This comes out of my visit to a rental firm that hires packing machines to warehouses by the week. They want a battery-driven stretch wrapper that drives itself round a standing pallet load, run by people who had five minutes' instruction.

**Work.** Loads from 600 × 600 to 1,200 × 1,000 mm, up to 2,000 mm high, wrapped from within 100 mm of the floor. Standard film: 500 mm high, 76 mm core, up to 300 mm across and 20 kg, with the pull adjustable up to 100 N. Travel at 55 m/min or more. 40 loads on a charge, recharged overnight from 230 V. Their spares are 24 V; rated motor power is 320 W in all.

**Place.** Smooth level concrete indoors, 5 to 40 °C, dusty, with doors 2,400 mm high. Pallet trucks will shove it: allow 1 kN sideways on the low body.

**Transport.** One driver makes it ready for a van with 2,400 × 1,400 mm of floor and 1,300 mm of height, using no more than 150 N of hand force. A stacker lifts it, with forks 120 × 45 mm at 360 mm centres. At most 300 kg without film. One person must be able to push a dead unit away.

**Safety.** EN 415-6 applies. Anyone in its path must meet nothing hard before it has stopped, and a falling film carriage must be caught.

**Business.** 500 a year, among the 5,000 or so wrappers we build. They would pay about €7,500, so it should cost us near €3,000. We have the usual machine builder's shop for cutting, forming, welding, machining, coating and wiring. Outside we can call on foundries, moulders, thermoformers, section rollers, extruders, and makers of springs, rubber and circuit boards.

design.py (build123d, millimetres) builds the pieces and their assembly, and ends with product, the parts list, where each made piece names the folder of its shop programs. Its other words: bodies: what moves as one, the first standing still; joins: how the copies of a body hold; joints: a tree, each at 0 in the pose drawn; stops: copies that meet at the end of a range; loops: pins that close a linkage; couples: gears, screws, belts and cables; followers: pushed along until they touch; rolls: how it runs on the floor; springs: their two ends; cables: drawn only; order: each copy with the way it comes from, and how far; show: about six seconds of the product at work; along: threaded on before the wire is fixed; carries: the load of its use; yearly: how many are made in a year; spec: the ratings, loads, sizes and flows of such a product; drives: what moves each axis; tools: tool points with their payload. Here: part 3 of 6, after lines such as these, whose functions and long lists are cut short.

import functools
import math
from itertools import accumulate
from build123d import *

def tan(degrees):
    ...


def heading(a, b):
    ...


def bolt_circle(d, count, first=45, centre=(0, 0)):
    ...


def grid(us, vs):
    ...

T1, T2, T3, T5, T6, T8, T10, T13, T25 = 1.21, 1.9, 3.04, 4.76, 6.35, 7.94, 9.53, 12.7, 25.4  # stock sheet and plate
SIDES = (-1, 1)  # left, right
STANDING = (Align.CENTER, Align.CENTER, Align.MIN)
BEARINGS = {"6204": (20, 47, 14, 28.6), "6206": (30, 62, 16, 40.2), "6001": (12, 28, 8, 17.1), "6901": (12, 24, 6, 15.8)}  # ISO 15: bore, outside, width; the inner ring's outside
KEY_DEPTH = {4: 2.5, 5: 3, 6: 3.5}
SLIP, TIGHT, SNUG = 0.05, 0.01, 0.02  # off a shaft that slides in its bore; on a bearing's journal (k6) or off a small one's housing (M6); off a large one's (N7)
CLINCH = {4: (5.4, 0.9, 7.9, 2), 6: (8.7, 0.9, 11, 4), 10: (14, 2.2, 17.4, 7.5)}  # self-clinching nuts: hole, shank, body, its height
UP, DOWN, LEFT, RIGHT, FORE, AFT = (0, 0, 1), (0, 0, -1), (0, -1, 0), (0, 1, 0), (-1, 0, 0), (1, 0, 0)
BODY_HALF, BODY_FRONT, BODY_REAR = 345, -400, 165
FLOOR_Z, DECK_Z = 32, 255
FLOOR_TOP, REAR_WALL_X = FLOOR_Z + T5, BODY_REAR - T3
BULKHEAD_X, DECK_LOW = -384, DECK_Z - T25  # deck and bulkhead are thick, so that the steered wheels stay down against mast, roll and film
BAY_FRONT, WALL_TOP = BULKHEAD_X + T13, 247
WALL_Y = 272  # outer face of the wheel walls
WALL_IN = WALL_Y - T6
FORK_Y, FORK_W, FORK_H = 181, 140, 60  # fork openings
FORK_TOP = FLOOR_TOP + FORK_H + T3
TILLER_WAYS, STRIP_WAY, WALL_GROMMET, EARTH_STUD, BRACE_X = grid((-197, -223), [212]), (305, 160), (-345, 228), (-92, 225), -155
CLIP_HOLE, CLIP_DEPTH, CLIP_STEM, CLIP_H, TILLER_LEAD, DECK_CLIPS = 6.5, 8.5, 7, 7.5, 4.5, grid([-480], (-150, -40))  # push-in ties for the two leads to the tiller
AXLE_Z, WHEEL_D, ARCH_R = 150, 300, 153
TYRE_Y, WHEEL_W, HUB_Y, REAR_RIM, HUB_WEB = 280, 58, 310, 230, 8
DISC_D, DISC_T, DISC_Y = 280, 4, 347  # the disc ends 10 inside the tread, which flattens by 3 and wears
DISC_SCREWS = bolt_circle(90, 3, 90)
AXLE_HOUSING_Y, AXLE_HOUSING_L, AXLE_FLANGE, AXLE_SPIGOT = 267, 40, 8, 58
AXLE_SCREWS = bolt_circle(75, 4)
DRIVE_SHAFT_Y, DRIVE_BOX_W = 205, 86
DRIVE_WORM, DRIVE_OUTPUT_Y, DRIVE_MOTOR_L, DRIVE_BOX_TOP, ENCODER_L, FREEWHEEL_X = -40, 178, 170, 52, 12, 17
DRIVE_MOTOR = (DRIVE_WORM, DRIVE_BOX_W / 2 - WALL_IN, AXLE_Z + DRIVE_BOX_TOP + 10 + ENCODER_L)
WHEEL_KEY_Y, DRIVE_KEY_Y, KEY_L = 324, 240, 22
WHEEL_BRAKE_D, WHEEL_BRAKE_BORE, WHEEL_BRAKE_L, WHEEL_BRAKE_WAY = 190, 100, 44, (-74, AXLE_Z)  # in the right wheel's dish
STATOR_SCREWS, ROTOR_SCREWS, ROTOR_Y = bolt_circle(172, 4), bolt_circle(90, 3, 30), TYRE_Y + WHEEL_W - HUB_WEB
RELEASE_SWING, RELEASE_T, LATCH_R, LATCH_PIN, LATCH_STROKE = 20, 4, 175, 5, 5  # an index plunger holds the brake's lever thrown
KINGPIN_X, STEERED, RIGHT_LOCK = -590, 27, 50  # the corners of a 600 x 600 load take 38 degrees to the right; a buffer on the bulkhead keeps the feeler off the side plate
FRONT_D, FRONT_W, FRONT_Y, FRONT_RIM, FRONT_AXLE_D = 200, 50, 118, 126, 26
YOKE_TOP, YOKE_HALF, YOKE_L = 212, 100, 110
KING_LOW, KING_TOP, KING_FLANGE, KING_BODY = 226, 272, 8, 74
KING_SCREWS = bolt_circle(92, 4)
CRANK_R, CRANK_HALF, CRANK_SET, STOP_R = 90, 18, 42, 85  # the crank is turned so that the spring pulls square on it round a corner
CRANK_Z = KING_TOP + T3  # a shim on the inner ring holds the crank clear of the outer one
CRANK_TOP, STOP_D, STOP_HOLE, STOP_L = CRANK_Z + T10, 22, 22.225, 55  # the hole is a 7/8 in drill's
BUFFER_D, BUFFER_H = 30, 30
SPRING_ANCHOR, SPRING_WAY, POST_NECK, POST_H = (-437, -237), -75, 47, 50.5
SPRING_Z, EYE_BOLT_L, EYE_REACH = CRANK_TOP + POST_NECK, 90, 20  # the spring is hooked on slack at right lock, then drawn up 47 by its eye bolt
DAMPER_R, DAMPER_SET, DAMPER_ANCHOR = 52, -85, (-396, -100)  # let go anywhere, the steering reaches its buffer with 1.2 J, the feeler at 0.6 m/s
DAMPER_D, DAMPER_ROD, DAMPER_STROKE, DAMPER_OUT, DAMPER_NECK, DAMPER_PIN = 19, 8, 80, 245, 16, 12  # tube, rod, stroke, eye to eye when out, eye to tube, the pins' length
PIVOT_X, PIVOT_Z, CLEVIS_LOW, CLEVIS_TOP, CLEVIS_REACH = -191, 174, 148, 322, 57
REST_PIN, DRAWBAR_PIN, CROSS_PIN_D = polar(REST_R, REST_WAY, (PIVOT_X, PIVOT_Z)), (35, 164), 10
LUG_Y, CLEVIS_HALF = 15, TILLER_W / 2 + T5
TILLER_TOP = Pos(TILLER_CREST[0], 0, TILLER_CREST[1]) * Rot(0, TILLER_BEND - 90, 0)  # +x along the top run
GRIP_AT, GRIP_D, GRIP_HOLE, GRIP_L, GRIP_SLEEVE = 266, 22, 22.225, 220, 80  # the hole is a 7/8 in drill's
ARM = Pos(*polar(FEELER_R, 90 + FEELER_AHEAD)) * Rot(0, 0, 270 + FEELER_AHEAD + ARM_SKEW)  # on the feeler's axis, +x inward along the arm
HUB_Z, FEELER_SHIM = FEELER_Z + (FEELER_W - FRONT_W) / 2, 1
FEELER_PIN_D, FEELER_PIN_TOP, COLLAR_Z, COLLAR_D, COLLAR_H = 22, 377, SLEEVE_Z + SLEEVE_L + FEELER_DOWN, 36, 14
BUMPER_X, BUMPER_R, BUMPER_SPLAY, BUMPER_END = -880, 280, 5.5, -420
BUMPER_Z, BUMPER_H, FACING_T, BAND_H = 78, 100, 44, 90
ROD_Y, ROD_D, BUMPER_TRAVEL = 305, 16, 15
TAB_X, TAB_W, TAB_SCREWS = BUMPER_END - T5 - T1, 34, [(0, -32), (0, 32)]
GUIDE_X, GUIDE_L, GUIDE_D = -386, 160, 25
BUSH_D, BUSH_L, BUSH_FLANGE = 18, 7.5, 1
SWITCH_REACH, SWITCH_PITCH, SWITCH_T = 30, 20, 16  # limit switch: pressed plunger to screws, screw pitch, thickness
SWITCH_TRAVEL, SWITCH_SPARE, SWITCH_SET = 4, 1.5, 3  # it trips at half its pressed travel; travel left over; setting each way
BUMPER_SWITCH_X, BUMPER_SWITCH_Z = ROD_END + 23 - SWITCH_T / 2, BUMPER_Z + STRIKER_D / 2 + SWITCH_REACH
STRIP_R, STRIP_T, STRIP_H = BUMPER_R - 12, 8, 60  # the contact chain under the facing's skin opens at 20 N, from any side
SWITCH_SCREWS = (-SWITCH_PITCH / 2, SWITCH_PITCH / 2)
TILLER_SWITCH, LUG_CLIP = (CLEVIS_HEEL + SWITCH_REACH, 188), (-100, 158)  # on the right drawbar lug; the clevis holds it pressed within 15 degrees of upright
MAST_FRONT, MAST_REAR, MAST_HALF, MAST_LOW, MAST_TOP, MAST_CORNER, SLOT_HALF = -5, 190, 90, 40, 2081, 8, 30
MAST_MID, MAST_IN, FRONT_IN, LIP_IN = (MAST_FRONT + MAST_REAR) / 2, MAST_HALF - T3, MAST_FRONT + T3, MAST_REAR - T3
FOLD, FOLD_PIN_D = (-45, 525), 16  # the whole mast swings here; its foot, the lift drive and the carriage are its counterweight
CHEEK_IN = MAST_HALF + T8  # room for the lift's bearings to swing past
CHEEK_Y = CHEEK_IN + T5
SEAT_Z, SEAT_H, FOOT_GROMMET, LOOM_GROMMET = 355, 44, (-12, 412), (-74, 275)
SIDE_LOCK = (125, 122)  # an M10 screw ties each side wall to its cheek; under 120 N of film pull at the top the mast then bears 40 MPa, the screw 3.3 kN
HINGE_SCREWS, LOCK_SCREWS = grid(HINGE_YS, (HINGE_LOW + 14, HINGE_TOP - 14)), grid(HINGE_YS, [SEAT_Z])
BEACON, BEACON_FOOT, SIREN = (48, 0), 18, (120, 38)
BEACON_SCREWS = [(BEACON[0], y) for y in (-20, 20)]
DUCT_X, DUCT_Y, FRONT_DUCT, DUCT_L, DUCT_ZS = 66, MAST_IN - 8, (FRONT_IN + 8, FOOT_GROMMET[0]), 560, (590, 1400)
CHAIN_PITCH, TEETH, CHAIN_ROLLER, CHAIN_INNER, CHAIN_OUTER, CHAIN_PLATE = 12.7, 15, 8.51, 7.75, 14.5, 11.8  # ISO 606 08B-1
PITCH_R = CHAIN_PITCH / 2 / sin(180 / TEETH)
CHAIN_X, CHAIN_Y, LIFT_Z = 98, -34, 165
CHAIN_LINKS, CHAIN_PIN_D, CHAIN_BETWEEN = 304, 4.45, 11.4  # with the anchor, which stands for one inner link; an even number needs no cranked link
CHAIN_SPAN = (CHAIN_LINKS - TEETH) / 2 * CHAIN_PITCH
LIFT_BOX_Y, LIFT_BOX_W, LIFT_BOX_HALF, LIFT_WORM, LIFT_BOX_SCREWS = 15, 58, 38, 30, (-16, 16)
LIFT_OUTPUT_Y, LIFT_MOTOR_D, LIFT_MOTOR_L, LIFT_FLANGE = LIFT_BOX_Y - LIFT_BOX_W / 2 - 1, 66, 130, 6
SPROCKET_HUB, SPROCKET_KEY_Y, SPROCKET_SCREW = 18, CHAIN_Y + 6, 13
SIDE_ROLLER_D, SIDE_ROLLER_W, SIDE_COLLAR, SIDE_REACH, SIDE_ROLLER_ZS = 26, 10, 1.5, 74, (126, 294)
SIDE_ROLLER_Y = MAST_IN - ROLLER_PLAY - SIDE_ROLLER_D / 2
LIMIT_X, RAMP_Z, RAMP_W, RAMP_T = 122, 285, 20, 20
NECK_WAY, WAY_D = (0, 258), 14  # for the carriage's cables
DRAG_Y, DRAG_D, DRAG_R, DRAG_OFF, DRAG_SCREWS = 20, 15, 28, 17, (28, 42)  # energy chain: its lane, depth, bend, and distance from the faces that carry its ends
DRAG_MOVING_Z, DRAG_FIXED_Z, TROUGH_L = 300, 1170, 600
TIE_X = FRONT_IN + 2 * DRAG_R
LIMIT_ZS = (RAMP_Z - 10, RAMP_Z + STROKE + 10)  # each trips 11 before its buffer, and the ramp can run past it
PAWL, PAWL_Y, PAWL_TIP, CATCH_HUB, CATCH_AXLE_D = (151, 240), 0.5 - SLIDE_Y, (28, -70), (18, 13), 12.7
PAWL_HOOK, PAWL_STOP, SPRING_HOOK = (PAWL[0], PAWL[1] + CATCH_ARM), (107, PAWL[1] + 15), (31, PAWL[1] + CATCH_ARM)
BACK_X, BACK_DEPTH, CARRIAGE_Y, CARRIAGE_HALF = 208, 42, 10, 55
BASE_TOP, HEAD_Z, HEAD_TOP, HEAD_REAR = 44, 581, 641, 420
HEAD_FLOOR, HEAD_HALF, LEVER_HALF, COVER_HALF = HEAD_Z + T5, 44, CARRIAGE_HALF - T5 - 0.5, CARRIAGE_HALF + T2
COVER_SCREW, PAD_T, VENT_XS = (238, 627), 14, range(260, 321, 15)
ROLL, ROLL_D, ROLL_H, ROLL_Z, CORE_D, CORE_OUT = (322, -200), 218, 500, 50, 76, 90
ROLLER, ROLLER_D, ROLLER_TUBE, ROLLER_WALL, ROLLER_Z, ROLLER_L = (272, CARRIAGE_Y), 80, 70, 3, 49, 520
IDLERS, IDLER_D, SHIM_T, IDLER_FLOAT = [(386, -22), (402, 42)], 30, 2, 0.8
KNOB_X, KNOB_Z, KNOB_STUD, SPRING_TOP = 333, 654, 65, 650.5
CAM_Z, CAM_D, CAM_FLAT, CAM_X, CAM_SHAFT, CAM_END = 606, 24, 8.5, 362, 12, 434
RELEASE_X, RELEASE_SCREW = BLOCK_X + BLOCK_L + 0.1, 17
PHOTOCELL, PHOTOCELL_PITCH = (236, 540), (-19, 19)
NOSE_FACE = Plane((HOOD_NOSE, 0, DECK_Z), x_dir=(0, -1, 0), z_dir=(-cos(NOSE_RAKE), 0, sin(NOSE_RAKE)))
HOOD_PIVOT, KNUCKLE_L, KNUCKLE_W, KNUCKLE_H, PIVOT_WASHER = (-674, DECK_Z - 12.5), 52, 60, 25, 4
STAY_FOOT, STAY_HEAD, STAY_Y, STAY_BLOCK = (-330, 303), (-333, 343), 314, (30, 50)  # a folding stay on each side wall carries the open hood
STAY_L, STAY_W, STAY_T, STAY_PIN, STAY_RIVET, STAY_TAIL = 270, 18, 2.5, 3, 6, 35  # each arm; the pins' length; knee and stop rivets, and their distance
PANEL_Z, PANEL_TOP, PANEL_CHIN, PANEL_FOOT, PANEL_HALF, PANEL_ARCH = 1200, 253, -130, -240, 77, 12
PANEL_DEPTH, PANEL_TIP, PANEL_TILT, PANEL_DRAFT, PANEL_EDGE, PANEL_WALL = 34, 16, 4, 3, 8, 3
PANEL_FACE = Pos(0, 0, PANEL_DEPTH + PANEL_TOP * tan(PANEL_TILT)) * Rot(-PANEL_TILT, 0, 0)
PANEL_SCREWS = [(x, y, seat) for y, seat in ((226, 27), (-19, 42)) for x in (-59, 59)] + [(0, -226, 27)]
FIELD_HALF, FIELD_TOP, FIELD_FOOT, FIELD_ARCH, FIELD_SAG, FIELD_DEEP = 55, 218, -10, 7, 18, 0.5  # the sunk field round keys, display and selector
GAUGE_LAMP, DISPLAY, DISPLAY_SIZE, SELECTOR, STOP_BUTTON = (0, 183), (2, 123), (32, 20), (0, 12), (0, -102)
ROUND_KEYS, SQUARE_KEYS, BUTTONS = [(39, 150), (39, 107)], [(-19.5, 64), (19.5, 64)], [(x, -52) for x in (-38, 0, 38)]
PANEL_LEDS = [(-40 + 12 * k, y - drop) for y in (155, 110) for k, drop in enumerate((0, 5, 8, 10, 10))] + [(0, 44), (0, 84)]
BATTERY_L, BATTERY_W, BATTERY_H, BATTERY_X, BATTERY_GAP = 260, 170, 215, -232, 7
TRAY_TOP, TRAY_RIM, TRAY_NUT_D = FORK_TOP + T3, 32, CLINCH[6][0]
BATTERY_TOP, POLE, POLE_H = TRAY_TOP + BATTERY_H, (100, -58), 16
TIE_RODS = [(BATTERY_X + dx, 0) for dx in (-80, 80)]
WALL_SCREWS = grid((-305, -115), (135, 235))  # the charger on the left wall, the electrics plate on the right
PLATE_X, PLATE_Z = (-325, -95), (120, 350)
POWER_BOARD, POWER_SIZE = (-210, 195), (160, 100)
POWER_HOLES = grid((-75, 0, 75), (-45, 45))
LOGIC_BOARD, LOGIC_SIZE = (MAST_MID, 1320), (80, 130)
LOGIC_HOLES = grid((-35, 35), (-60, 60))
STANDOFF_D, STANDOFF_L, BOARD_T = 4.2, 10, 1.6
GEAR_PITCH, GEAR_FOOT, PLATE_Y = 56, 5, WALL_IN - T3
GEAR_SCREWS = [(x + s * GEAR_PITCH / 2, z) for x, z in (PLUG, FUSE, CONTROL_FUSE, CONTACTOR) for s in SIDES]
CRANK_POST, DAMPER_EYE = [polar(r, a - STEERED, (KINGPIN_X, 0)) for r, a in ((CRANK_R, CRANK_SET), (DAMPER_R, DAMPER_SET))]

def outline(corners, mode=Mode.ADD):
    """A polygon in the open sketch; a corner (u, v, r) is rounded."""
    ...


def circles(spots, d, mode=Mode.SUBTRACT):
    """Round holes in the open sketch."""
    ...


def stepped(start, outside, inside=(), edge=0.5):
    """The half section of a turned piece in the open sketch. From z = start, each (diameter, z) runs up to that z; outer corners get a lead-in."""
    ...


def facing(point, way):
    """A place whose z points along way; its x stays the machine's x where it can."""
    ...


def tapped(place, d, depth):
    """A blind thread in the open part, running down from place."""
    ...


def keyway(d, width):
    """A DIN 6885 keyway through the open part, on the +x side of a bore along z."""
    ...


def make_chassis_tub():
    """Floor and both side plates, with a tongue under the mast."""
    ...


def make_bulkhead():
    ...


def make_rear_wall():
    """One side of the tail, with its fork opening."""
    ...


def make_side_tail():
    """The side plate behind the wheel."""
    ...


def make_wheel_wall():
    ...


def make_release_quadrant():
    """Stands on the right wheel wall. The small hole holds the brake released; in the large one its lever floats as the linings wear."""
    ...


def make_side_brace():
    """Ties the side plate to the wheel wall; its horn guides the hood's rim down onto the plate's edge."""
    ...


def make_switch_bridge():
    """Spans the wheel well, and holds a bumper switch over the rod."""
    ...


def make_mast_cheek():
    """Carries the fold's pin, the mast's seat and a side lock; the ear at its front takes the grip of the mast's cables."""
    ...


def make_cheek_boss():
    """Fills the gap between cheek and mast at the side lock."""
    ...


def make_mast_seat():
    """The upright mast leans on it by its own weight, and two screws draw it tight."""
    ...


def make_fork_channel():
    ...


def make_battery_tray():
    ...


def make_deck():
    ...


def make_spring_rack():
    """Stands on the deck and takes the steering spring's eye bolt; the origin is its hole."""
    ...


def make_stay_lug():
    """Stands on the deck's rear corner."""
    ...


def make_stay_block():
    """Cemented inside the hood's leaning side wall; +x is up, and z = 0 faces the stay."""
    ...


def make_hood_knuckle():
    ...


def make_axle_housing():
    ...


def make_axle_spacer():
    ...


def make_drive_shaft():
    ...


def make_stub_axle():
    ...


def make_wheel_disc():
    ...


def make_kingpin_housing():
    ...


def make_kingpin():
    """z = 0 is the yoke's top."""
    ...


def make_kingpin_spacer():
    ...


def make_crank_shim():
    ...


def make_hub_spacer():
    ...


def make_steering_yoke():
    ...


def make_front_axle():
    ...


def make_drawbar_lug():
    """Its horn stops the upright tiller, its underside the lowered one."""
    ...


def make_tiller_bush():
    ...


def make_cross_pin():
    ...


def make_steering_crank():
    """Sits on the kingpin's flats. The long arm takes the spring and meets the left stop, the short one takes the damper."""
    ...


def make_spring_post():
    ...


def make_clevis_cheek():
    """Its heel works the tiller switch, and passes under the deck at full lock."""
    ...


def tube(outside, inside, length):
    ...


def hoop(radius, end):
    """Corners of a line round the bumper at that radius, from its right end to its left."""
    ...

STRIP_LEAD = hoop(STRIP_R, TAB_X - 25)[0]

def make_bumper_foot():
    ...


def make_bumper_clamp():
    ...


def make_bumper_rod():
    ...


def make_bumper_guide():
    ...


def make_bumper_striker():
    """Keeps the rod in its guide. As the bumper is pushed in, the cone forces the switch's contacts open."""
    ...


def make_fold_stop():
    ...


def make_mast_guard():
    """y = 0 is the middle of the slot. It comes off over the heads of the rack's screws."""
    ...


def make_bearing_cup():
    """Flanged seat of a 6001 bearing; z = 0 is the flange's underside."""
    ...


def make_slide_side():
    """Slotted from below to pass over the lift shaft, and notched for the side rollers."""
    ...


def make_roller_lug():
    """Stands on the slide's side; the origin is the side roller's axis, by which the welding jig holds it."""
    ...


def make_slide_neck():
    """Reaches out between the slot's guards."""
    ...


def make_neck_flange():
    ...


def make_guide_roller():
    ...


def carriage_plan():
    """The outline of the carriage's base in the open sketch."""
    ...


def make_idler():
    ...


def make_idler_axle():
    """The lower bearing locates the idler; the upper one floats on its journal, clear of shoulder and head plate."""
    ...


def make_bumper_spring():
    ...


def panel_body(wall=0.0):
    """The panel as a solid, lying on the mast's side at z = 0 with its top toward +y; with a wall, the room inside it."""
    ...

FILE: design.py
def make_panel_shell():
    """Moulded housing with a face that tilts up toward the operator."""
    outside, inside, between = panel_body(), panel_body(PANEL_WALL), panel_body(PANEL_WALL / 2)
    with BuildPart() as bosses:
        for x, y, seat in PANEL_SCREWS:
            with Locations((x, y, STANDOFF_L - T3)):
                Cone(4.8, 4.8 + 80 * tan(1.5), 80, align=STANDING)
        add(between, mode=Mode.INTERSECT)
    with BuildPart() as field:
        for s in SIDES:
            half, top, foot = FIELD_HALF + s * FIELD_DEEP, FIELD_TOP + s * FIELD_DEEP, FIELD_FOOT - s * FIELD_DEEP
            with BuildSketch(Plane(PANEL_FACE).offset(s * FIELD_DEEP)) as rim:
                with BuildLine():
                    Line((half, foot), (half, top))
                    ThreePointArc((half, top), (0, top + FIELD_ARCH), (-half, top))
                    Line((-half, top), (-half, foot))
                    ThreePointArc((-half, foot), (0, foot - FIELD_SAG), (half, foot))
                make_face()
                fillet(rim.vertices(), 8 + s * FIELD_DEEP)
        loft(ruled=True)
    with BuildPart() as part:
        add(outside)
        add(field.part, mode=Mode.SUBTRACT)
        add(inside, mode=Mode.SUBTRACT)
        add(bosses.part)
        for x, y, seat in PANEL_SCREWS:
            with Locations((x, y, seat)):
                Cone(3.9, 4.3, 20, align=STANDING, mode=Mode.SUBTRACT)
                Cone(2.15 + seat * tan(0.6), 2.15, seat, align=(Align.CENTER, Align.CENTER, Align.MAX), mode=Mode.SUBTRACT)
        for spots, d in ((BUTTONS + [STOP_BUTTON], 22.7), ([SELECTOR], 10), (ROUND_KEYS + SQUARE_KEYS + [GAUGE_LAMP], 8), (PANEL_LEDS, 5.4)):  # 22 mm pilot devices to IEC 60947-5-1
            with Locations(*[(PANEL_FACE * Pos(*spot, -PANEL_WALL / 2)).position for spot in spots]):
                Cylinder(d / 2, 8, mode=Mode.SUBTRACT)
        with Locations((PANEL_FACE * Pos(*DISPLAY, -PANEL_WALL / 2)).position):
            Box(DISPLAY_SIZE[0] + 0.2, DISPLAY_SIZE[1] + 0.4, 8, mode=Mode.SUBTRACT)
    return part.part


# ---------------------------------------------------------------- circuit boards
def bare_board(size, holes):
    with BuildPart() as part:
        with BuildSketch():
            Rectangle(*size)
            circles(holes, 3.2)
        extrude(amount=BOARD_T)
    return part.part


def make_power_board():
    return bare_board(POWER_SIZE, POWER_HOLES)


def make_logic_board():
    return bare_board(LOGIC_SIZE, LOGIC_HOLES)


def make_electrics_plate():
    with BuildPart() as part:
        with BuildSketch(Plane.XZ):
            outline([(PLATE_X[0], PLATE_Z[0], 8), (PLATE_X[1], PLATE_Z[0], 8), (PLATE_X[1], PLATE_Z[1], 8), (PLATE_X[0], PLATE_Z[1], 8)])
            circles(WALL_SCREWS, 5.5)
            circles(GEAR_SCREWS, CLINCH[4][0])
            with Locations(POWER_BOARD):
                circles(POWER_HOLES, STANDOFF_D)
        extrude(amount=T3)
    return part.part


# ---------------------------------------------------------------- standard parts
RIBS = 0.08  # a tube plug's ribs stand 0.5 proud and fold over in the tube; they are drawn folded
GROOVED_PIN = 4.08  # 4.25 over its ridges, which close as it is driven in
CAP_HEADS = {3: (5.5, 2.5), 4: (7, 3), 5: (8.5, 4), 6: (10, 5), 8: (13, 6), 10: (16, 8), 12: (18, 10)}  # ISO 4762: head, key
BUTTON_HEADS = {4: (7.6, 2.2, 2.5), 5: (9.5, 2.75, 3), 6: (10.5, 3.3, 4), 8: (14, 4.4, 5), 10: (17.5, 5.5, 6)}  # ISO 7380: head, height, key


@functools.cache
def round_part(start, outside, inside=(), edge=0.5):
    with BuildPart() as part:
        with BuildSketch(Plane.XZ):
            stepped(start, outside, inside, edge)
        revolve(axis=Axis.Z)
    return part.part


def screw(d, length, head, key):
    """head: its outline from the shank up to the axis."""
    with BuildPart() as part:
        with BuildSketch(Plane.XZ):
            outline([(0, -length), (0.4 * d, -length), (d / 2, 0.1 * d - length), *head])
        revolve(axis=Axis.Z)
        with BuildSketch(Plane.XY.offset(head[-1][1])):
            RegularPolygon(key / 2, 6, major_radius=False)
        extrude(amount=-0.55 * key, mode=Mode.SUBTRACT)
    return part.part


@functools.cache
def cap_screw(d, length):
    head, key = CAP_HEADS[d]
    return screw(d, length, [(d / 2, 0), (head / 2, 0), (head / 2, 0.9 * d), (head / 2 - 0.1 * d, d), (0, d)], key)


@functools.cache
def hex_screw(d, length, flats, high):
    with BuildPart() as part:
        with BuildSketch():
            RegularPolygon(flats / 2, 6, major_radius=False)
        extrude(amount=high)
        Cylinder(d / 2, length, align=(Align.CENTER, Align.CENTER, Align.MAX))
    return part.part


@functools.cache
def button_screw(d, length):
    head, high, key = BUTTON_HEADS[d]
    return screw(d, length, [(d / 2, 0), (head / 2, 0), (head / 2, high, 0.85 * high), (0, high)], key)


@functools.cache
def sunk_screw(d, length):
    return screw(d, length, [(d / 2, -0.62 * d), (1.12 * d, 0), (0, 0)], BUTTON_HEADS[d][2])


@functools.cache
def set_screw(d, length):
    return screw(d, length, [(d / 2, 0), (0, 0)], d / 2)


@functools.cache
def shoulder_screw(d, shoulder):
    """ISO 7379 on thread d; the shoulder is 2 thicker."""
    length, head, high, key = {6: (11, 13, 5.5, 4), 8: (13, 16, 7, 5)}[d]
    return screw(d, length, [(d / 2, 0), (d / 2 + 1, 0), (d / 2 + 1, shoulder), (head / 2, shoulder), (head / 2, shoulder + high), (0, shoulder + high)], key)


@functools.cache
def nut(d, flats, high, collar=0):
    with BuildPart() as part:
        with BuildSketch():
            RegularPolygon(flats / 2, 6, major_radius=False)
        extrude(amount=high)
        if collar:
            Cylinder(0.45 * flats, high + collar, align=STANDING)
        Hole(d / 2)
    return part.part


@functools.cache
def washer(bore, outside, thick):
    return tube(outside, bore, thick)


@functools.cache
def key(width, length):
    """DIN 6885 A, lying along z with its underside on x = 0."""
    with BuildPart() as part:
        with BuildSketch(Plane.YZ):
            SlotOverall(length, width, rotation=90)
        extrude(amount=width)
    return part.part


def inner_ring(name):
    bore, _, width, land = BEARINGS[name]
    return washer(bore, land, width)


@functools.cache
def outer_ring(name):
    """With its seals."""
    _, outside, width, land = BEARINGS[name]
    return round_part(0, ((outside, width),), ((0.87 * outside, 0.3), (land + 0.2, width - 0.3), (0.87 * outside, width)), 0.3)


def necked_pin(length):
    """DIN 1469 grooved pin; a spring hooks into its neck."""
    return round_part(0, ((GROOVED_PIN, length - 4.4), (2.8, length - 2.4), (4, length)), (), 0.2)


def bush():
    return round_part(-BUSH_L, ((BUSH_D + 0.08, 0), (24, BUSH_FLANGE)), ((ROD_D + 0.05, BUSH_FLANGE),), 0.3)


def grommet(hole, wall, bore=None):
    return round_part(-2, ((hole + 3, 0), (hole, wall), (hole + 5, wall + 2)), ((bore or hole - 6, wall + 2),))


def clinch_nut(d):
    hole, shank, body, high = CLINCH[d]
    return round_part(-shank, ((hole, 0), (body, high)), ((d, high),), 0.2)


def cable_tie(bundle):
    """With a ribbed push-in foot; the cables run along x."""
    with BuildPart() as part:
        with BuildSketch(Plane.XZ):
            stepped(-CLIP_STEM, [(CLIP_HOLE + RIBS, 0), (10, CLIP_H - bundle / 2 - 0.5)])
        revolve(axis=Axis.Z)
        with BuildSketch(Plane.YZ):
            circles([(0, CLIP_H)], bundle + 2.4, Mode.ADD)
            circles([(0, CLIP_H)], bundle)
        extrude(amount=2.5, both=True)
    return part.part


def tube_plug(width, height, wall, corner):
    return pad(width, height, 4, corner, (width - 2 * wall + RIBS, height - 2 * corner))


def set_collar():
    """DIN 705 A."""
    with BuildPart() as part:
        Cylinder(COLLAR_D / 2, COLLAR_H, align=STANDING)
        Hole((FEELER_PIN_D + SLIP) / 2)
        with Locations(facing((0, 0, COLLAR_H / 2), AFT)):
            Cylinder(3, COLLAR_D, align=STANDING, mode=Mode.SUBTRACT)
    return part.part


def eye_bolt():
    """DIN 444 M10, threaded to the eye; the origin is the eye's middle."""
    with BuildPart() as part:
        Cylinder(5, EYE_BOLT_L, align=(Align.CENTER, Align.CENTER, Align.MAX))
        with Locations(facing((0, 0, 0), AFT)):
            Cylinder(10, 12)
            Hole(5)
    return part.part


def buffer():
    return round_part(-10, ((8, 0), (BUFFER_D, BUFFER_H)), (), 1)


# ---------------------------------------------------------------- bought units
@functools.cache
def tyre(outside, rim, width, shoulder):
    with BuildPart() as part:
        with BuildSketch(Plane.XZ):
            outline([(rim / 2, 0), (outside / 2, 0, shoulder), (outside / 2, width, shoulder), (rim / 2, width)])
        revolve(axis=Axis.Z)
    return part.part

@functools.cache
def bearing_hub(rim, width):
    """A dished wheel centre for two 6204 bearings; z = 0 is the first bearing's face."""
    _, seat, depth, _ = BEARINGS["6204"]
    low, high, middle = (FRONT_W - width) / 2, (FRONT_W + width) / 2, FRONT_W / 2
    with BuildPart() as part:
        with BuildSketch(Plane.XZ):
            stepped(0, [(58, FRONT_W)], [(seat - SNUG, depth), (42, FRONT_W - depth), (seat - SNUG, FRONT_W)])
            outline([(28, middle - 4), (rim / 2 - 22, middle - 4, 6), (rim / 2 - 12, low, 3), (rim / 2, low), (rim / 2, high), (rim / 2 - 12, high, 3), (rim / 2 - 22, middle + 4, 6), (28, middle + 4)])
        revolve(axis=Axis.Z)
    return part.part


@functools.cache
def keyed_hub():
    """A rear wheel's centre, dished over the axle housing."""
    hub, rim, boss = HUB_Y - TYRE_Y, REAR_RIM / 2, DISC_Y - TYRE_Y
    with BuildPart() as part:
        with BuildSketch(Plane.XZ):
            outline([(10, hub), (24, hub), (26, WHEEL_W - HUB_WEB, 4), (rim - 7, WHEEL_W - HUB_WEB, 5), (rim - 6, 0), (rim, 0), (rim, WHEEL_W), (10, WHEEL_W)])
        revolve(axis=Axis.Z)
        keyway(20, 6)
        with Locations(*[(x, y, WHEEL_W) for x, y in DISC_SCREWS]):
            Cylinder(9, boss - WHEEL_W, align=STANDING)
        for x, y in DISC_SCREWS:
            tapped(Pos(x, y, boss), 4, 11)
        with Locations(*ROTOR_SCREWS):
            Hole(3.3)
    return part.part


def brake_stator():
    """z = 0 lies on the wheel wall."""
    with BuildPart() as part:
        with BuildSketch():
            Circle(WHEEL_BRAKE_D / 2)
            Circle(WHEEL_BRAKE_BORE / 2, mode=Mode.SUBTRACT)
            circles(STATOR_SCREWS, 6.6)
        extrude(amount=WHEEL_BRAKE_L)
    return part.part


def brake_rotor():
    """z = 0 lies on the wheel's web."""
    with BuildPart() as part:
        with BuildSketch(Plane.XZ):
            stepped(-38, [(WHEEL_BRAKE_BORE - 0.2, -13), (WHEEL_BRAKE_BORE + 10, 0)], [(62, 0)])
        revolve(axis=Axis.Z)
        for spot in ROTOR_SCREWS:
            tapped(Pos(*spot), 6, 11)
    return part.part


def hand_lever(bore, outside, reach, thick, eye=None):
    """A flat lever on a ring; it points along +x. eye: where it is tapped M8."""
    with BuildPart() as part:
        with BuildSketch():
            Circle(outside / 2)
            outline([(0, -8), (reach, -8, 7), (reach, 8, 7), (0, 8)])
            Circle(bore / 2, mode=Mode.SUBTRACT)
            if eye:
                circles([(eye, 0)], 8)
        extrude(amount=thick)
    return part.part


def damper_half(d, reach, bore=0):
    """The damper's tube or its rod, running along +x from its eye."""
    with BuildPart() as part:
        with BuildSketch():
            outline([(0, 0), (0, DAMPER_ROD / 2 - 1), (DAMPER_NECK, DAMPER_ROD / 2 - 1), (DAMPER_NECK, d / 2), (reach, d / 2, 1), (reach, 0)])
        revolve(axis=Axis.X)
        Cylinder(7.5, DAMPER_PIN - 0.4)
        Hole(4.05)
        if bore:
            with Locations(facing((reach, 0, 0), AFT)):
                Hole(bore / 2, reach - DAMPER_NECK - 4)
    return part.part


def stay_arm(riveted):
    """One arm of a folding stay, from its knee along +x. One carries the knee's rivet, and on its tail the rivet that stops the other."""
    tail = STAY_TAIL * riveted
    with BuildPart() as part:
        with BuildSketch():
            with Locations(((STAY_L - tail) / 2, 0)):
                SlotCenterToCenter(STAY_L + tail, STAY_W)
            circles([(STAY_L, 0)], 8.2)
        extrude(amount=STAY_T / 2, both=True)
        if riveted:
            with Locations((0, 0), (-tail, 0)):
                Cylinder(STAY_RIVET / 2, 1.5 * STAY_PIN, align=STANDING)
            with Locations((0, 0, 1.5 * STAY_PIN)):
                Cylinder(STAY_RIVET, 1.5, align=STANDING)
        else:
            Hole(STAY_RIVET / 2 + 0.05)
    return part.part


def drive_gearbox():
    """Worm box; y = 0 is its mounting face, the origin its output axis."""
    with BuildPart() as part:
        with BuildSketch(Plane.XZ):
            outline([(-70, -46, 10), (48, -46, 22), (48, DRIVE_BOX_TOP, 22), (-70, DRIVE_BOX_TOP, 6)])
            Circle(14.1, mode=Mode.SUBTRACT)
        extrude(amount=-DRIVE_BOX_W)
        for x, d in ((DRIVE_WORM, 82), (FREEWHEEL_X, 12)):
            with Locations((x, DRIVE_BOX_W / 2, DRIVE_BOX_TOP)):
                Cylinder(d / 2, 10, align=STANDING)
        for x, z in AXLE_SCREWS:
            tapped(facing((x, 0, z), LEFT), 8, 19)
    return part.part


def lift_gearbox():
    """Worm box that rides on its shaft, with the motor's flange ahead; the origin is the middle of its output."""
    half, top = LIFT_BOX_HALF, LIFT_WORM + 26
    with BuildPart() as part:
        with BuildSketch(Plane.XZ):
            outline([(-half, -half, 12), (half, -half, 12), (half, top, 16), (-half, top, 5)])
            Circle(12.6, mode=Mode.SUBTRACT)
        extrude(amount=LIFT_BOX_W / 2, both=True)
        with Locations(facing((-half, 0, LIFT_WORM), FORE)):
            Cylinder(LIFT_MOTOR_D / 2, LIFT_FLANGE, align=STANDING)
        for x in LIFT_BOX_SCREWS:
            tapped(facing((x, 0, -half), DOWN), 6, 14)
    return part.part


def hollow_shaft(bore, outside, length, width):
    with BuildPart() as part:
        with BuildSketch(Plane.XZ):
            stepped(0, [(outside, length)], [(bore, length)])
        revolve(axis=Axis.Z)
        keyway(bore, width)
    return part.part


def motor(d, length):
    return round_part(0, ((d, 14), (d - 3, length - 34), (d, length)), (), 1)


def sprocket(keyed):
    """15 teeth for 08B-1; z = 0 is the chain's plane."""
    land = 2 * PITCH_R - CHAIN_PLATE
    with BuildPart() as part:
        with BuildSketch():
            Circle(PITCH_R + 3)
            circles(bolt_circle(2 * PITCH_R + 1, TEETH), CHAIN_ROLLER + 1.1)
            Circle(15, mode=Mode.SUBTRACT)
        extrude(amount=3.6, both=True)
        with BuildSketch(Plane.XZ):
            if keyed:
                stepped(-8, [(land, 8), (44, SPROCKET_HUB)], [(20.02, SPROCKET_HUB)])
            else:
                stepped(-8, [(land, 8)], [(20.1, 8)])
        revolve(axis=Axis.Z)
        if keyed:
            keyway(20, 6)
            with Locations(facing((0, 0, SPROCKET_SCREW), AFT)):
                Cylinder(2.5, 30, align=STANDING, mode=Mode.SUBTRACT)
    return part.part


def chain():
    """The side plates are drawn as two bands."""
    anchor = PAWL[1] - LIFT_Z
    pins = [anchor + (k + 0.5) * CHAIN_PITCH for k in range(-4, round((CHAIN_SPAN - anchor) / CHAIN_PITCH) - 3)]
    with BuildPart() as part:
        for s in SIDES:
            with BuildSketch(Plane.XZ.offset(s * CHAIN_INNER / 2)):
                with Locations((0, CHAIN_SPAN / 2)):
                    SlotCenterToCenter(CHAIN_SPAN, 2 * PITCH_R + CHAIN_PLATE, rotation=90)
                    SlotCenterToCenter(CHAIN_SPAN, 2 * PITCH_R - CHAIN_PLATE, rotation=90, mode=Mode.SUBTRACT)
            extrude(amount=s * (CHAIN_OUTER - CHAIN_INNER) / 2)
        with BuildSketch(Plane.XZ):
            circles(grid((-PITCH_R, PITCH_R), pins), CHAIN_ROLLER, Mode.ADD)
        extrude(amount=CHAIN_INNER / 2, both=True)
        with Locations((PITCH_R, 0, anchor)):
            Box(2 * CHAIN_PLATE, CHAIN_BETWEEN, 2 * CHAIN_PITCH + 3, mode=Mode.SUBTRACT)
        with Locations(*[facing((PITCH_R, 0, anchor + s * CHAIN_PITCH / 2), RIGHT) for s in SIDES]):
            Cylinder(CHAIN_PIN_D / 2, CHAIN_OUTER)
    return part.part


def drag_end():
    """End bracket of the energy chain, which leaves it along -x; z = 0 lies on its seat."""
    with BuildPart() as part:
        Box(DRAG_SCREWS[1] + 8, DRAG_D + 2, 3, align=(Align.MIN, Align.CENTER, Align.MIN))
        Box(16, DRAG_D + 2, DRAG_OFF + DRAG_D / 2, align=(Align.MIN, Align.CENTER, Align.MIN))
        with Locations((0, 0, DRAG_OFF)):
            Box(40, 10, 10, mode=Mode.SUBTRACT)
        with Locations(*grid(DRAG_SCREWS, [0])):
            Hole(2.75)
    return part.part


def drag_trough():
    with BuildPart() as part:
        with BuildSketch():
            Rectangle(25, DRAG_D + 7, align=(Align.MIN, Align.CENTER))
            with Locations((1.5, 0)):
                Rectangle(25, DRAG_D + 4, align=(Align.MIN, Align.CENTER), mode=Mode.SUBTRACT)
        extrude(amount=TROUGH_L)
    return part.part


@functools.cache
def contact_strip():
    with BuildPart() as part:
        with BuildSketch():
            outline(hoop(STRIP_R + STRIP_T / 2, TAB_X - T5) + hoop(STRIP_R - STRIP_T / 2, TAB_X - T5)[::-1])
        extrude(amount=STRIP_H / 2, both=True)
    return part.part


def bumper_facing():
    """Foam rubber profile, glued round the band."""
    outside, inside, strip = hoop(BUMPER_R, TAB_X - T5), hoop(BUMPER_R - FACING_T, TAB_X - T5), contact_strip()
    with BuildPart() as part:
        with BuildSketch():
            outline([*outside, (*inside[2], 6), inside[1], (*inside[0], 6)])
        extrude(amount=BUMPER_H / 2, both=True)
        rim = Wire.make_polygon([c[:2] for c in outside], close=False)
        fillet([e for e in part.edges() if e.length > 300 and rim.distance_to(((e @ 0).X, (e @ 0).Y)) < 1], 10)
        add(strip, mode=Mode.SUBTRACT)
        with Locations(STRIP_LEAD):
            Cylinder(2.5, BUMPER_H, align=STANDING, mode=Mode.SUBTRACT)
    return part.part


@functools.cache
def battery():
    with BuildPart() as part:
        with BuildSketch():
            RectangleRounded(BATTERY_L, BATTERY_W, 8)
        extrude(amount=BATTERY_H)
        chamfer(part.edges().group_by(Axis.Z)[-1], 2)
        with Locations(*[(s * POLE[0], POLE[1], BATTERY_H) for s in SIDES]):
            Cone(9.5, 8.5, POLE_H, align=STANDING)
        with Locations(*[(42 * (k - 2.5), 10, BATTERY_H) for k in range(6)]):
            Cylinder(11, 4, align=STANDING)
    return part.part


def charger():
    """With its IEC 60320 C14 mains inlet on top; y = 0 lies on the wheel wall."""
    (x0, z0), (x1, z1) = WALL_SCREWS[0], WALL_SCREWS[-1]
    with BuildPart() as part:
        with BuildSketch(Plane.XZ):
            outline([(x0 - 10, z0 - 12, 5), (x1 + 10, z0 - 12, 5), (x1 + 10, z1 + 12, 5), (x0 - 10, z1 + 12, 5)])
            circles(WALL_SCREWS, 5.5)
        extrude(amount=-T3)
        with Locations(((x0 + x1) / 2, 31, (z0 + z1) / 2)):
            Box(x1 - x0 - 24, 62, z1 - z0 + 24)
            with Locations(*[(14 * k, 31) for k in range(-5, 6)]):
                Box(8, 16, 200, mode=Mode.SUBTRACT)
        with Locations((x1 - 45, 28, z1 + 12)):
            Box(24.5, 16.5, 34, mode=Mode.SUBTRACT)
    return part.part


def footed(foot, body, pitch, studs):
    """Switchgear on a foot with two screw holes, and its terminal studs."""
    with BuildPart() as part:
        with BuildSketch():
            RectangleRounded(*foot, 4)
        extrude(amount=GEAR_FOOT)
        with BuildSketch():
            RectangleRounded(*body[:2], 4)
        extrude(amount=body[2])
        with GridLocations(pitch, 0, 2, 1):
            Hole(2.25)
        for x, y in studs:
            with Locations((x, y, body[2])):
                Cylinder(3, 10, align=STANDING)
    return part.part


def limit_switch(hole):
    with BuildPart() as part:
        with BuildSketch():
            RectangleRounded(44, 30, 2)
            circles([(0, v) for v in SWITCH_SCREWS], hole)
        extrude(amount=SWITCH_T)
        with Locations(facing((12 - SWITCH_SPARE, 0, SWITCH_T / 2), AFT)):
            Cylinder(6, 14, align=STANDING)
            Cylinder(3.55, 14, align=STANDING, mode=Mode.SUBTRACT)
    return part.part


def photocell():
    with BuildPart() as part:
        with BuildSketch():
            RectangleRounded(26, 50, 2)
            circles([(0, v) for v in PHOTOCELL_PITCH], 4.4)
        extrude(amount=25)
        Cylinder(9, 29, align=STANDING)
    return part.part


def foot_pad():
    """Contact cushion under the carriage: a foot beneath it stops the descent."""
    with BuildPart() as part:
        with BuildSketch():
            carriage_plan()
            circles([ROLL, *IDLERS], 22)
        extrude(amount=-PAD_T)
    return part.part


def beacon_base():
    with BuildPart() as part:
        Cylinder(32, BEACON_FOOT, align=STANDING)
        for x, y in BEACON_SCREWS:
            tapped(facing((x - BEACON[0], y, 0), DOWN), 4, 13)
    return part.part


def revolved(corners):
    with BuildPart() as part:
        with BuildSketch(Plane.XZ):
            outline(corners)
        revolve(axis=Axis.Z)
    return part.part


def brake_knob():
    """Lobed knob on an M8 stud; z = 0 bears on the spring's cup."""
    with BuildPart() as part:
        with BuildSketch(Plane.XZ):
            outline([(0, -KNOB_STUD), (4, -KNOB_STUD), (4, 0), (12.5, 0), (12.5, 5, 6), (37, 18, 6), (37, 34, 7), (0, 36)])
        revolve(axis=Axis.Z)
        with Locations(*[(x, y, 22) for x, y in bolt_circle(94, 8)]):
            Cylinder(13, 40, mode=Mode.SUBTRACT)
    return part.part


def release_knob():
    """Round hand knob with a set screw; z = 0 faces the cam's block."""
    with BuildPart() as part:
        with BuildSketch(Plane.XZ):
            outline([(6, 0), (14, 0), (14, 48, 8), (32, 54, 4), (32, 66, 5), (0, 68), (0, 26), (6, 26)])
        revolve(axis=Axis.Z)
        with Locations(facing((0, 0, RELEASE_SCREW), AFT)):
            Cylinder(2.5, 20, align=STANDING, mode=Mode.SUBTRACT)
    return part.part


def pad(width, height, thick, radius, body=None):
    """A key, lamp or display that lies on the panel's face; body: what reaches through it."""
    with BuildPart() as part:
        with BuildSketch():
            RectangleRounded(width, height, radius)
        extrude(amount=thick)
        if body:
            with BuildSketch():
                Rectangle(*body)
            extrude(amount=-8)
    return part.part


# ---------------------------------------------------------------- places
STEER = Pos(KINGPIN_X, 0, 0) * Rot(0, 0, -STEERED)
FEELER = STEER * ARM
GRIP = STEER * TILLER_TOP
NOSE = Location(NOSE_FACE)
PANEL = facing((MAST_MID, -MAST_HALF, PANEL_Z), LEFT)
FASCIA = PANEL * PANEL_FACE
FIELD = FASCIA * Pos(0, 0, -FIELD_DEEP)
JACK = Pos(*SPRING_ANCHOR, SPRING_Z) * Rot(0, 0, SPRING_WAY)
DAMPER_ENDS = [Pos(*a, CRANK_TOP + DAMPER_PIN / 2) * Rot(0, 0, heading(a, b)) for a, b in ((DAMPER_ANCHOR, DAMPER_EYE), (DAMPER_EYE, DAMPER_ANCHOR))]
FREEWHEEL = Pos(FREEWHEEL_X, DRIVE_MOTOR[1], AXLE_Z + DRIVE_BOX_TOP)
BRAKE_RELEASE = facing((0, WALL_Y + 0.2, AXLE_Z), RIGHT) * Rot(0, 0, -90)
LATCH = BRAKE_RELEASE * Pos(LATCH_R, 0, RELEASE_T)
LOCKS = [facing((MAST_FRONT - T10, *spot), FORE) for spot in LOCK_SCREWS]
SIDE_ROLLERS = [facing((MAST_MID + end * SIDE_REACH, s * SIDE_ROLLER_Y, z), (end, 0, 0)) for s in SIDES for end, z in grid(SIDES, SIDE_ROLLER_ZS)]
DRAG_ENDS = [facing((x, DRAG_Y, z), AFT) for x, z in ((FRONT_IN, DRAG_FIXED_Z), (TIE_X, DRAG_MOVING_Z))]
LIFT_AXIS = facing((CHAIN_X, 0, LIFT_Z), RIGHT)
HEAD = Pos(0, CARRIAGE_Y, 0)
CAM = facing((0, CARRIAGE_Y, CAM_Z), AFT)
POWER = facing((POWER_BOARD[0], WALL_IN - STANDOFF_L, POWER_BOARD[1]), LEFT)
LOGIC = facing((LOGIC_BOARD[0], -MAST_IN - STANDOFF_L, LOGIC_BOARD[1]), LEFT)
CUPS = [facing((CHAIN_X, -MAST_HALF, LIFT_Z), LEFT), Pos(*ROLLER, BASE_TOP), Pos(*ROLLER, HEAD_FLOOR), facing((CHAIN_X, MAST_HALF, LIFT_Z), RIGHT)]
BATTERIES = [Pos(BATTERY_X, s * (BATTERY_W + BATTERY_GAP) / 2, TRAY_TOP) * Rot(0, 0, 90 + 90 * s) for s in SIDES]
SWITCHES = [*(Location(Plane((BUMPER_SWITCH_X, s * ROD_Y, BUMPER_SWITCH_Z), x_dir=DOWN, z_dir=AFT)) for s in SIDES),
            *(Location(Plane((LIMIT_X, MAST_IN, z), x_dir=FORE, z_dir=LEFT)) for z in LIMIT_ZS)]
PLUNGERS_OUT = (SWITCH_TRAVEL, SWITCH_TRAVEL, 0, SWITCH_TRAVEL)  # only the lift's lower one is pressed
PLUNGERS = [place * facing((SWITCH_REACH + out, 0, SWITCH_T / 2), AFT) for place, out in zip(SWITCHES, PLUNGERS_OUT)]
UPRIGHT = STEER * Location(Plane((TILLER_SWITCH[0], LUG_Y + T8 / 2, TILLER_SWITCH[1]), x_dir=FORE, z_dir=RIGHT))
UPRIGHT_PLUNGER = UPRIGHT * facing((SWITCH_REACH, 0, SWITCH_T / 2), AFT)


def side(s, spot, y):
    """A place at (x, z) on that side of the machine, y from its middle, facing outward."""
    return facing((spot[0], s * y, spot[1]), (0, s, 0))


def inside(s, spot, y):
    return facing((spot[0], s * y, spot[1]), (0, -s, 0))


def rear(s, y):
    return side(s, (0, AXLE_Z), y)


def front(s, y):
    return STEER * side(s, (0, FRONT_D / 2), y)


def aimed(s, spot, y, toward):
    """As side, with its x toward another (x, z)."""
    return Location(Plane((spot[0], s * y, spot[1]), x_dir=(toward[0] - spot[0], 0, toward[1] - spot[1]), z_dir=(0, s, 0)))


def at(place, *point):
    return tuple((place * Pos(*point)).position)


def way(place, direction):
    return tuple((place * Pos(*direction)).position - place.position)


def between(a, b):
    return Location(Plane(a, z_dir=Vector(b) - Vector(a)))


HOOK_Y = 41
SPRING_ENDS = {
    "steering": ((*SPRING_ANCHOR, SPRING_Z), (*CRANK_POST, SPRING_Z)),
    "tiller": (at(STEER, DRAWBAR_PIN[0], 0, DRAWBAR_PIN[1]), at(STEER, REST_PIN[0], 0, REST_PIN[1])),
    "catch": ((SPRING_HOOK[0], HOOK_Y, SPRING_HOOK[1]), (PAWL_HOOK[0], HOOK_Y, PAWL_HOOK[1])),
}
POST = Pos(*CRANK_POST, CRANK_TOP)
SHAFT_ENDS = [  # each takes a wide washer and an M8 button screw
    *[rear(s, TYRE_Y + WHEEL_W) for s in SIDES], inside(1, (0, AXLE_Z), AXLE_HOUSING_Y), *[front(s, FRONT_Y + FRONT_W) for s in SIDES],
    STEER * side(-1, (PIVOT_X, PIVOT_Z), CLEVIS_HALF), FEELER * facing((0, 0, HUB_Z), DOWN), FEELER * Pos(0, 0, FEELER_PIN_TOP), *[side(s, FOLD, CHEEK_Y) for s in SIDES],
]

if __name__ == "__main__":
    rear_wall, side_tail, wheel_wall, mast_cheek, fork_channel = make_rear_wall(), make_side_tail(), make_wheel_wall(), make_mast_cheek(), make_fork_channel()
    bumper_guide, bumper_rod, bumper_striker, axle_housing, wheel_disc = make_bumper_guide(), make_bumper_rod(), make_bumper_striker(), make_axle_housing(), make_wheel_disc()
    drawbar_lug, cross_pin, axle_spacer, bearing_cup, slide_side = make_drawbar_lug(), make_cross_pin(), make_axle_spacer(), make_bearing_cup(), make_slide_side()
    guide_roller, idler, idler_axle, bumper_spring, tiller_bush = make_guide_roller(), make_idler(), make_idler_axle(), make_bumper_spring(), make_tiller_bush()
    clevis_cheek, side_brace, fold_stop, bumper_foot, bumper_clamp = make_clevis_cheek(), make_side_brace(), make_fold_stop(), make_bumper_foot(), make_bumper_clamp()
    switch_bridge, mast_guard, slide_neck, neck_flange, roller_lug = make_switch_bridge(), make_mast_guard(), make_slide_neck(), make_neck_flange(), make_roller_lug()
    switch, wide_washer, lock_nut, thin_nut = limit_switch(4), washer(8.4, 24, 2), nut(8, 13, 6.8, 2.4), nut(8, 13, 4)
    switch_seats = [place * facing((0, v, -wall), DOWN) for place, wall in zip(SWITCHES, (T5, T5, T3, T3)) for v in SWITCH_SCREWS]
    cheek_boss, hub_spacer, stay_lug, stay_block, lower_stay, upper_stay = make_cheek_boss(), make_hub_spacer(), make_stay_lug(), make_stay_block(), stay_arm(True), stay_arm(False)
    plunger, loom_tie = revolved([(0, 12 - SWITCH_REACH), (3.5, 12 - SWITCH_REACH), (3.5, 0, 3), (0, 0)]), cable_tie(2 * TILLER_LEAD)
    duct = extrude(Rectangle(25, 16) - Rectangle(23, 14), DUCT_L)
    fuse_holder, energy_chain_end = footed((GEAR_PITCH + 14, 24), (42, 24, 18), GEAR_PITCH, [(-13, 0), (13, 0)]), drag_end()
    side_roller = round_part(SIDE_COLLAR, ((SIDE_ROLLER_D, SIDE_COLLAR + SIDE_ROLLER_W),), ((8.1, SIDE_ROLLER_W - 1), (14, SIDE_COLLAR + SIDE_ROLLER_W)))
    side_stud = round_part(-10, ((8, 0), (13, SIDE_COLLAR - 0.1), (8, SIDE_ROLLER_W - 0.9), (13, SIDE_COLLAR + SIDE_ROLLER_W)))
    push_button = revolved([(0, -36), (11, -36), (11, 0), (14.5, 0), (14.5, 8, 1.5), (12, 8), (12, 10, 1), (0, 10)])
    grip_sleeve = round_part(0, ((GRIP_D + 6, GRIP_SLEEVE),), ((GRIP_D - 0.6, GRIP_SLEEVE),), 1)
    led = revolved([(0, -6), (2.5, -6), (2.5, 0), (3.5, 0), (3.5, 1.5, 1), (0, 1.5)])
    rear_bearings = [rear(s, AXLE_HOUSING_Y + y) for s in SIDES for y in (0, AXLE_HOUSING_L - BEARINGS["6204"][2])]
    hubs = [front(-1, FRONT_Y), front(1, FRONT_Y), FEELER * Pos(0, 0, HUB_Z)]
    hub_bearings = [hub * Pos(0, 0, z) for hub in hubs for z in (0, FRONT_W - BEARINGS["6204"][2])]
    idler_ends = [facing((*spot, z), up) for spot in IDLERS for z, up in ((BASE_TOP, UP), (HEAD_Z, DOWN))]
    assembly = Compound(children=[
        Pos() * make_chassis_tub(),  # Chassis tub-1
        Pos(BULKHEAD_X, 0, 0) * make_bulkhead(),  # Bulkhead-1
        *[Pos(BODY_REAR - T3 / 2, 0, 0) * Rot(0, 0, 90 - 90 * s) * rear_wall for s in SIDES],  # Rear wall
        *[Pos(0, s * (BODY_HALF - T5 / 2), 0) * side_tail for s in SIDES],  # Side tail
        *[Pos(0, s * (WALL_Y - T6 / 2), 0) * wheel_wall for s in SIDES],  # Wheel wall
        Pos(0, WALL_Y - T6 / 2, 0) * make_release_quadrant(),  # Release quadrant-1
        *[Pos(BRACE_X, 0, 0) * Rot(0, 0, 90 - 90 * s) * side_brace for s in SIDES],  # Side brace
        *[Pos(BUMPER_SWITCH_X - T5 / 2, 0, 0) * Rot(0, 0, 90 - 90 * s) * switch_bridge for s in SIDES],  # Switch bridge
        *[Pos(0, s * (CHEEK_Y - T5 / 2), 0) * mast_cheek for s in SIDES],  # Mast cheek
        *[inside(s, SIDE_LOCK, CHEEK_IN) * cheek_boss for s in SIDES],  # Cheek boss
        Pos(MAST_FRONT, 0, 0) * make_mast_seat(),  # Mast seat-1
        *[Pos(BAY_FRONT, s * FORK_Y, FLOOR_TOP) * fork_channel for s in SIDES],  # Fork channel
        Pos(BATTERY_X, 0, FORK_TOP) * make_battery_tray(),  # Battery tray-1
        *[facing((*spot, FORK_TOP), DOWN) * clinch_nut(6) for spot in TIE_RODS],  # Tray nut
        Pos(0, 0, DECK_LOW) * make_deck(),  # Deck-1
        JACK * Pos(EYE_REACH, 0, 0) * make_spring_rack(),  # Spring rack-1
        *[Pos(0, s * (STAY_Y + T6 / 2), 0) * stay_lug for s in SIDES],  # Stay lug
        Pos(HOOD_PIVOT[0], 0, HOOD_PIVOT[1]) * make_hood_knuckle(),  # Hood knuckle-1
        *[facing((GUIDE_X, s * ROD_Y, BUMPER_Z), AFT) * bumper_guide for s in SIDES],  # Bumper guide
        *[side(s, WALL_GROMMET, WALL_IN) * grommet(20, T6) for s in SIDES],  # Wall grommet
        side(1, LOOM_GROMMET, CHEEK_IN) * grommet(32, T5, 24),  # Loom grommet-1
        *[facing((BULKHEAD_X, *spot), AFT) * grommet(WAY_D, T13, TILLER_LEAD) for spot in (*TILLER_WAYS, STRIP_WAY)],  # Bulkhead grommet

        *[rear(s, AXLE_HOUSING_Y) * axle_housing for s in SIDES],  # Axle housing
        *[place * outer_ring("6204") for place in rear_bearings],  # Axle bearing outer
        *[place * inner_ring("6204") for place in rear_bearings],  # Axle bearing inner
        *[rear(s, AXLE_HOUSING_Y + BEARINGS["6204"][2]) * axle_spacer for s in SIDES],  # Axle spacer

        *[rear(s, WALL_Y + AXLE_FLANGE) * Pos(*spot) * cap_screw(8, 25) for s in SIDES for spot in AXLE_SCREWS],  # Axle screw
        *[inside(1, (0, AXLE_Z), WALL_IN) * Pos(*spot) * lock_nut for spot in AXLE_SCREWS],  # Axle nut
        rear(-1, AXLE_HOUSING_Y) * make_drive_shaft(),  # Drive shaft-1
        rear(1, AXLE_HOUSING_Y) * make_stub_axle(),  # Stub axle-1
        *[place * Pos(10 - KEY_DEPTH[6], 0) * key(6, KEY_L) for place in (rear(-1, WHEEL_KEY_Y), rear(1, WHEEL_KEY_Y), rear(-1, DRIVE_KEY_Y), LIFT_AXIS * Pos(0, 0, SPROCKET_KEY_Y))],  # Shaft key
        *[rear(s, TYRE_Y) * keyed_hub() for s in SIDES],  # Rear hub
        *[rear(s, TYRE_Y) * tyre(WHEEL_D, REAR_RIM, WHEEL_W - 6, 8) for s in SIDES],  # Rear tyre
        *[rear(s, DISC_Y) * wheel_disc for s in SIDES],  # Wheel disc
        *[rear(s, DISC_Y + DISC_T) * Pos(*spot) * sunk_screw(4, 12) for s in SIDES for spot in DISC_SCREWS],  # Disc screw
        *[place * wide_washer for place in SHAFT_ENDS],  # End washer
        *[place * Pos(0, 0, 2) * button_screw(8, 16) for place in SHAFT_ENDS],  # End screw
        Pos(0, -WALL_IN, AXLE_Z) * drive_gearbox(),  # Drive gearbox-1
        rear(-1, DRIVE_OUTPUT_Y) * hollow_shaft(20, 28, AXLE_HOUSING_Y - DRIVE_OUTPUT_Y, 6),  # Drive output-1
        FREEWHEEL * hand_lever(12.1, 22, 70, 6),  # Freewheel lever-1
        Pos(*DRIVE_MOTOR) * round_part(-ENCODER_L, ((80, 0),)),  # Drive encoder-1
        Pos(*DRIVE_MOTOR) * motor(80, DRIVE_MOTOR_L),  # Drive motor-1
        Pos(*DRIVE_MOTOR) * Pos(0, 0, DRIVE_MOTOR_L) * round_part(0, ((76, 8), (70, 14), (76, 40)), (), 1),  # Drive brake-1
        inside(-1, (0, AXLE_Z), DRIVE_OUTPUT_Y) * washer(8.4, 23, 4),  # Draw washer-1
        inside(-1, (0, AXLE_Z), DRIVE_OUTPUT_Y - 4) * cap_screw(8, 45),  # Draw screw-1
        rear(1, WALL_Y) * brake_stator(),  # Wheel brake-1
        rear(1, ROTOR_Y) * brake_rotor(),  # Wheel brake rotor-1
        BRAKE_RELEASE * hand_lever(WHEEL_BRAKE_D + 0.2, WHEEL_BRAKE_D + 12, LATCH_R + 10, RELEASE_T, LATCH_R),  # Wheel brake release-1
        LATCH * round_part(-RELEASE_T, ((8, 0), (12, 12)), ((LATCH_PIN + 0.1, 12),), 0.2),  # Latch body-1
        LATCH * round_part(-RELEASE_T - LATCH_STROKE, ((LATCH_PIN, 12), (21, 26))),  # Latch pin-1
        *[rear(1, WALL_Y + WHEEL_BRAKE_L) * Pos(*spot) * cap_screw(6, 50) for spot in STATOR_SCREWS],  # Stator screw
        *[rear(1, TYRE_Y + WHEEL_W) * Pos(*spot) * cap_screw(6, 16) for spot in ROTOR_SCREWS],  # Rotor screw

        Pos(KINGPIN_X, 0, KING_LOW) * make_kingpin_housing(),  # Kingpin housing-1
        *[Pos(KINGPIN_X + x, y, DECK_Z + KING_FLANGE) * button_screw(8, 20) for x, y in KING_SCREWS],  # Housing screw
        *[Pos(KINGPIN_X, 0, z) * outer_ring("6206") for z in (KING_LOW, KING_TOP - BEARINGS["6206"][2])],  # Kingpin bearing outer
        *[Pos(KINGPIN_X, 0, z) * inner_ring("6206") for z in (KING_LOW, KING_TOP - BEARINGS["6206"][2])],  # Kingpin bearing inner
        STEER * Pos(0, 0, KING_LOW + BEARINGS["6206"][2]) * make_kingpin_spacer(),  # Kingpin spacer-1
        STEER * Pos(0, 0, KING_TOP) * make_crank_shim(),  # Crank shim-1
        STEER * Pos(0, 0, YOKE_TOP) * make_kingpin(),  # Kingpin-1
        STEER * make_steering_yoke(),  # Steering yoke-1
        front(1, 0) * make_front_axle(),  # Front axle-1
        *[STEER * Pos(0, s * LUG_Y, 0) * drawbar_lug for s in SIDES],  # Drawbar lug
        *[STEER * side(1, spot, 0) * cross_pin for spot in (DRAWBAR_PIN, REST_PIN)],  # Cross pin
        STEER * Pos(0, 0, CRANK_Z) * Rot(0, 0, CRANK_SET) * make_steering_crank(),  # Steering crank-1
        STEER * Pos(0, 0, CRANK_TOP) * washer(13, 37, 3),  # Kingpin washer-1
        STEER * Pos(0, 0, CRANK_TOP + 3) * cap_screw(12, 25),  # Kingpin screw-1
        POST * make_spring_post(),  # Spring post-1
        POST * Pos(0, 0, POST_H) * wide_washer,  # Post washer-1
        POST * Pos(0, 0, POST_H + 2) * cap_screw(8, 60),  # Post screw-1
        JACK * facing((0, 0, 0), FORE) * eye_bolt(),  # Eye bolt-1
        JACK * facing((EYE_REACH + T8, 0, 0), AFT) * nut(10, 16, 8.4, 3),  # Eye bolt nut-1
        JACK * facing((EYE_REACH, 0, 0), FORE) * nut(10, 16, 5),  # Eye bolt lock nut-1
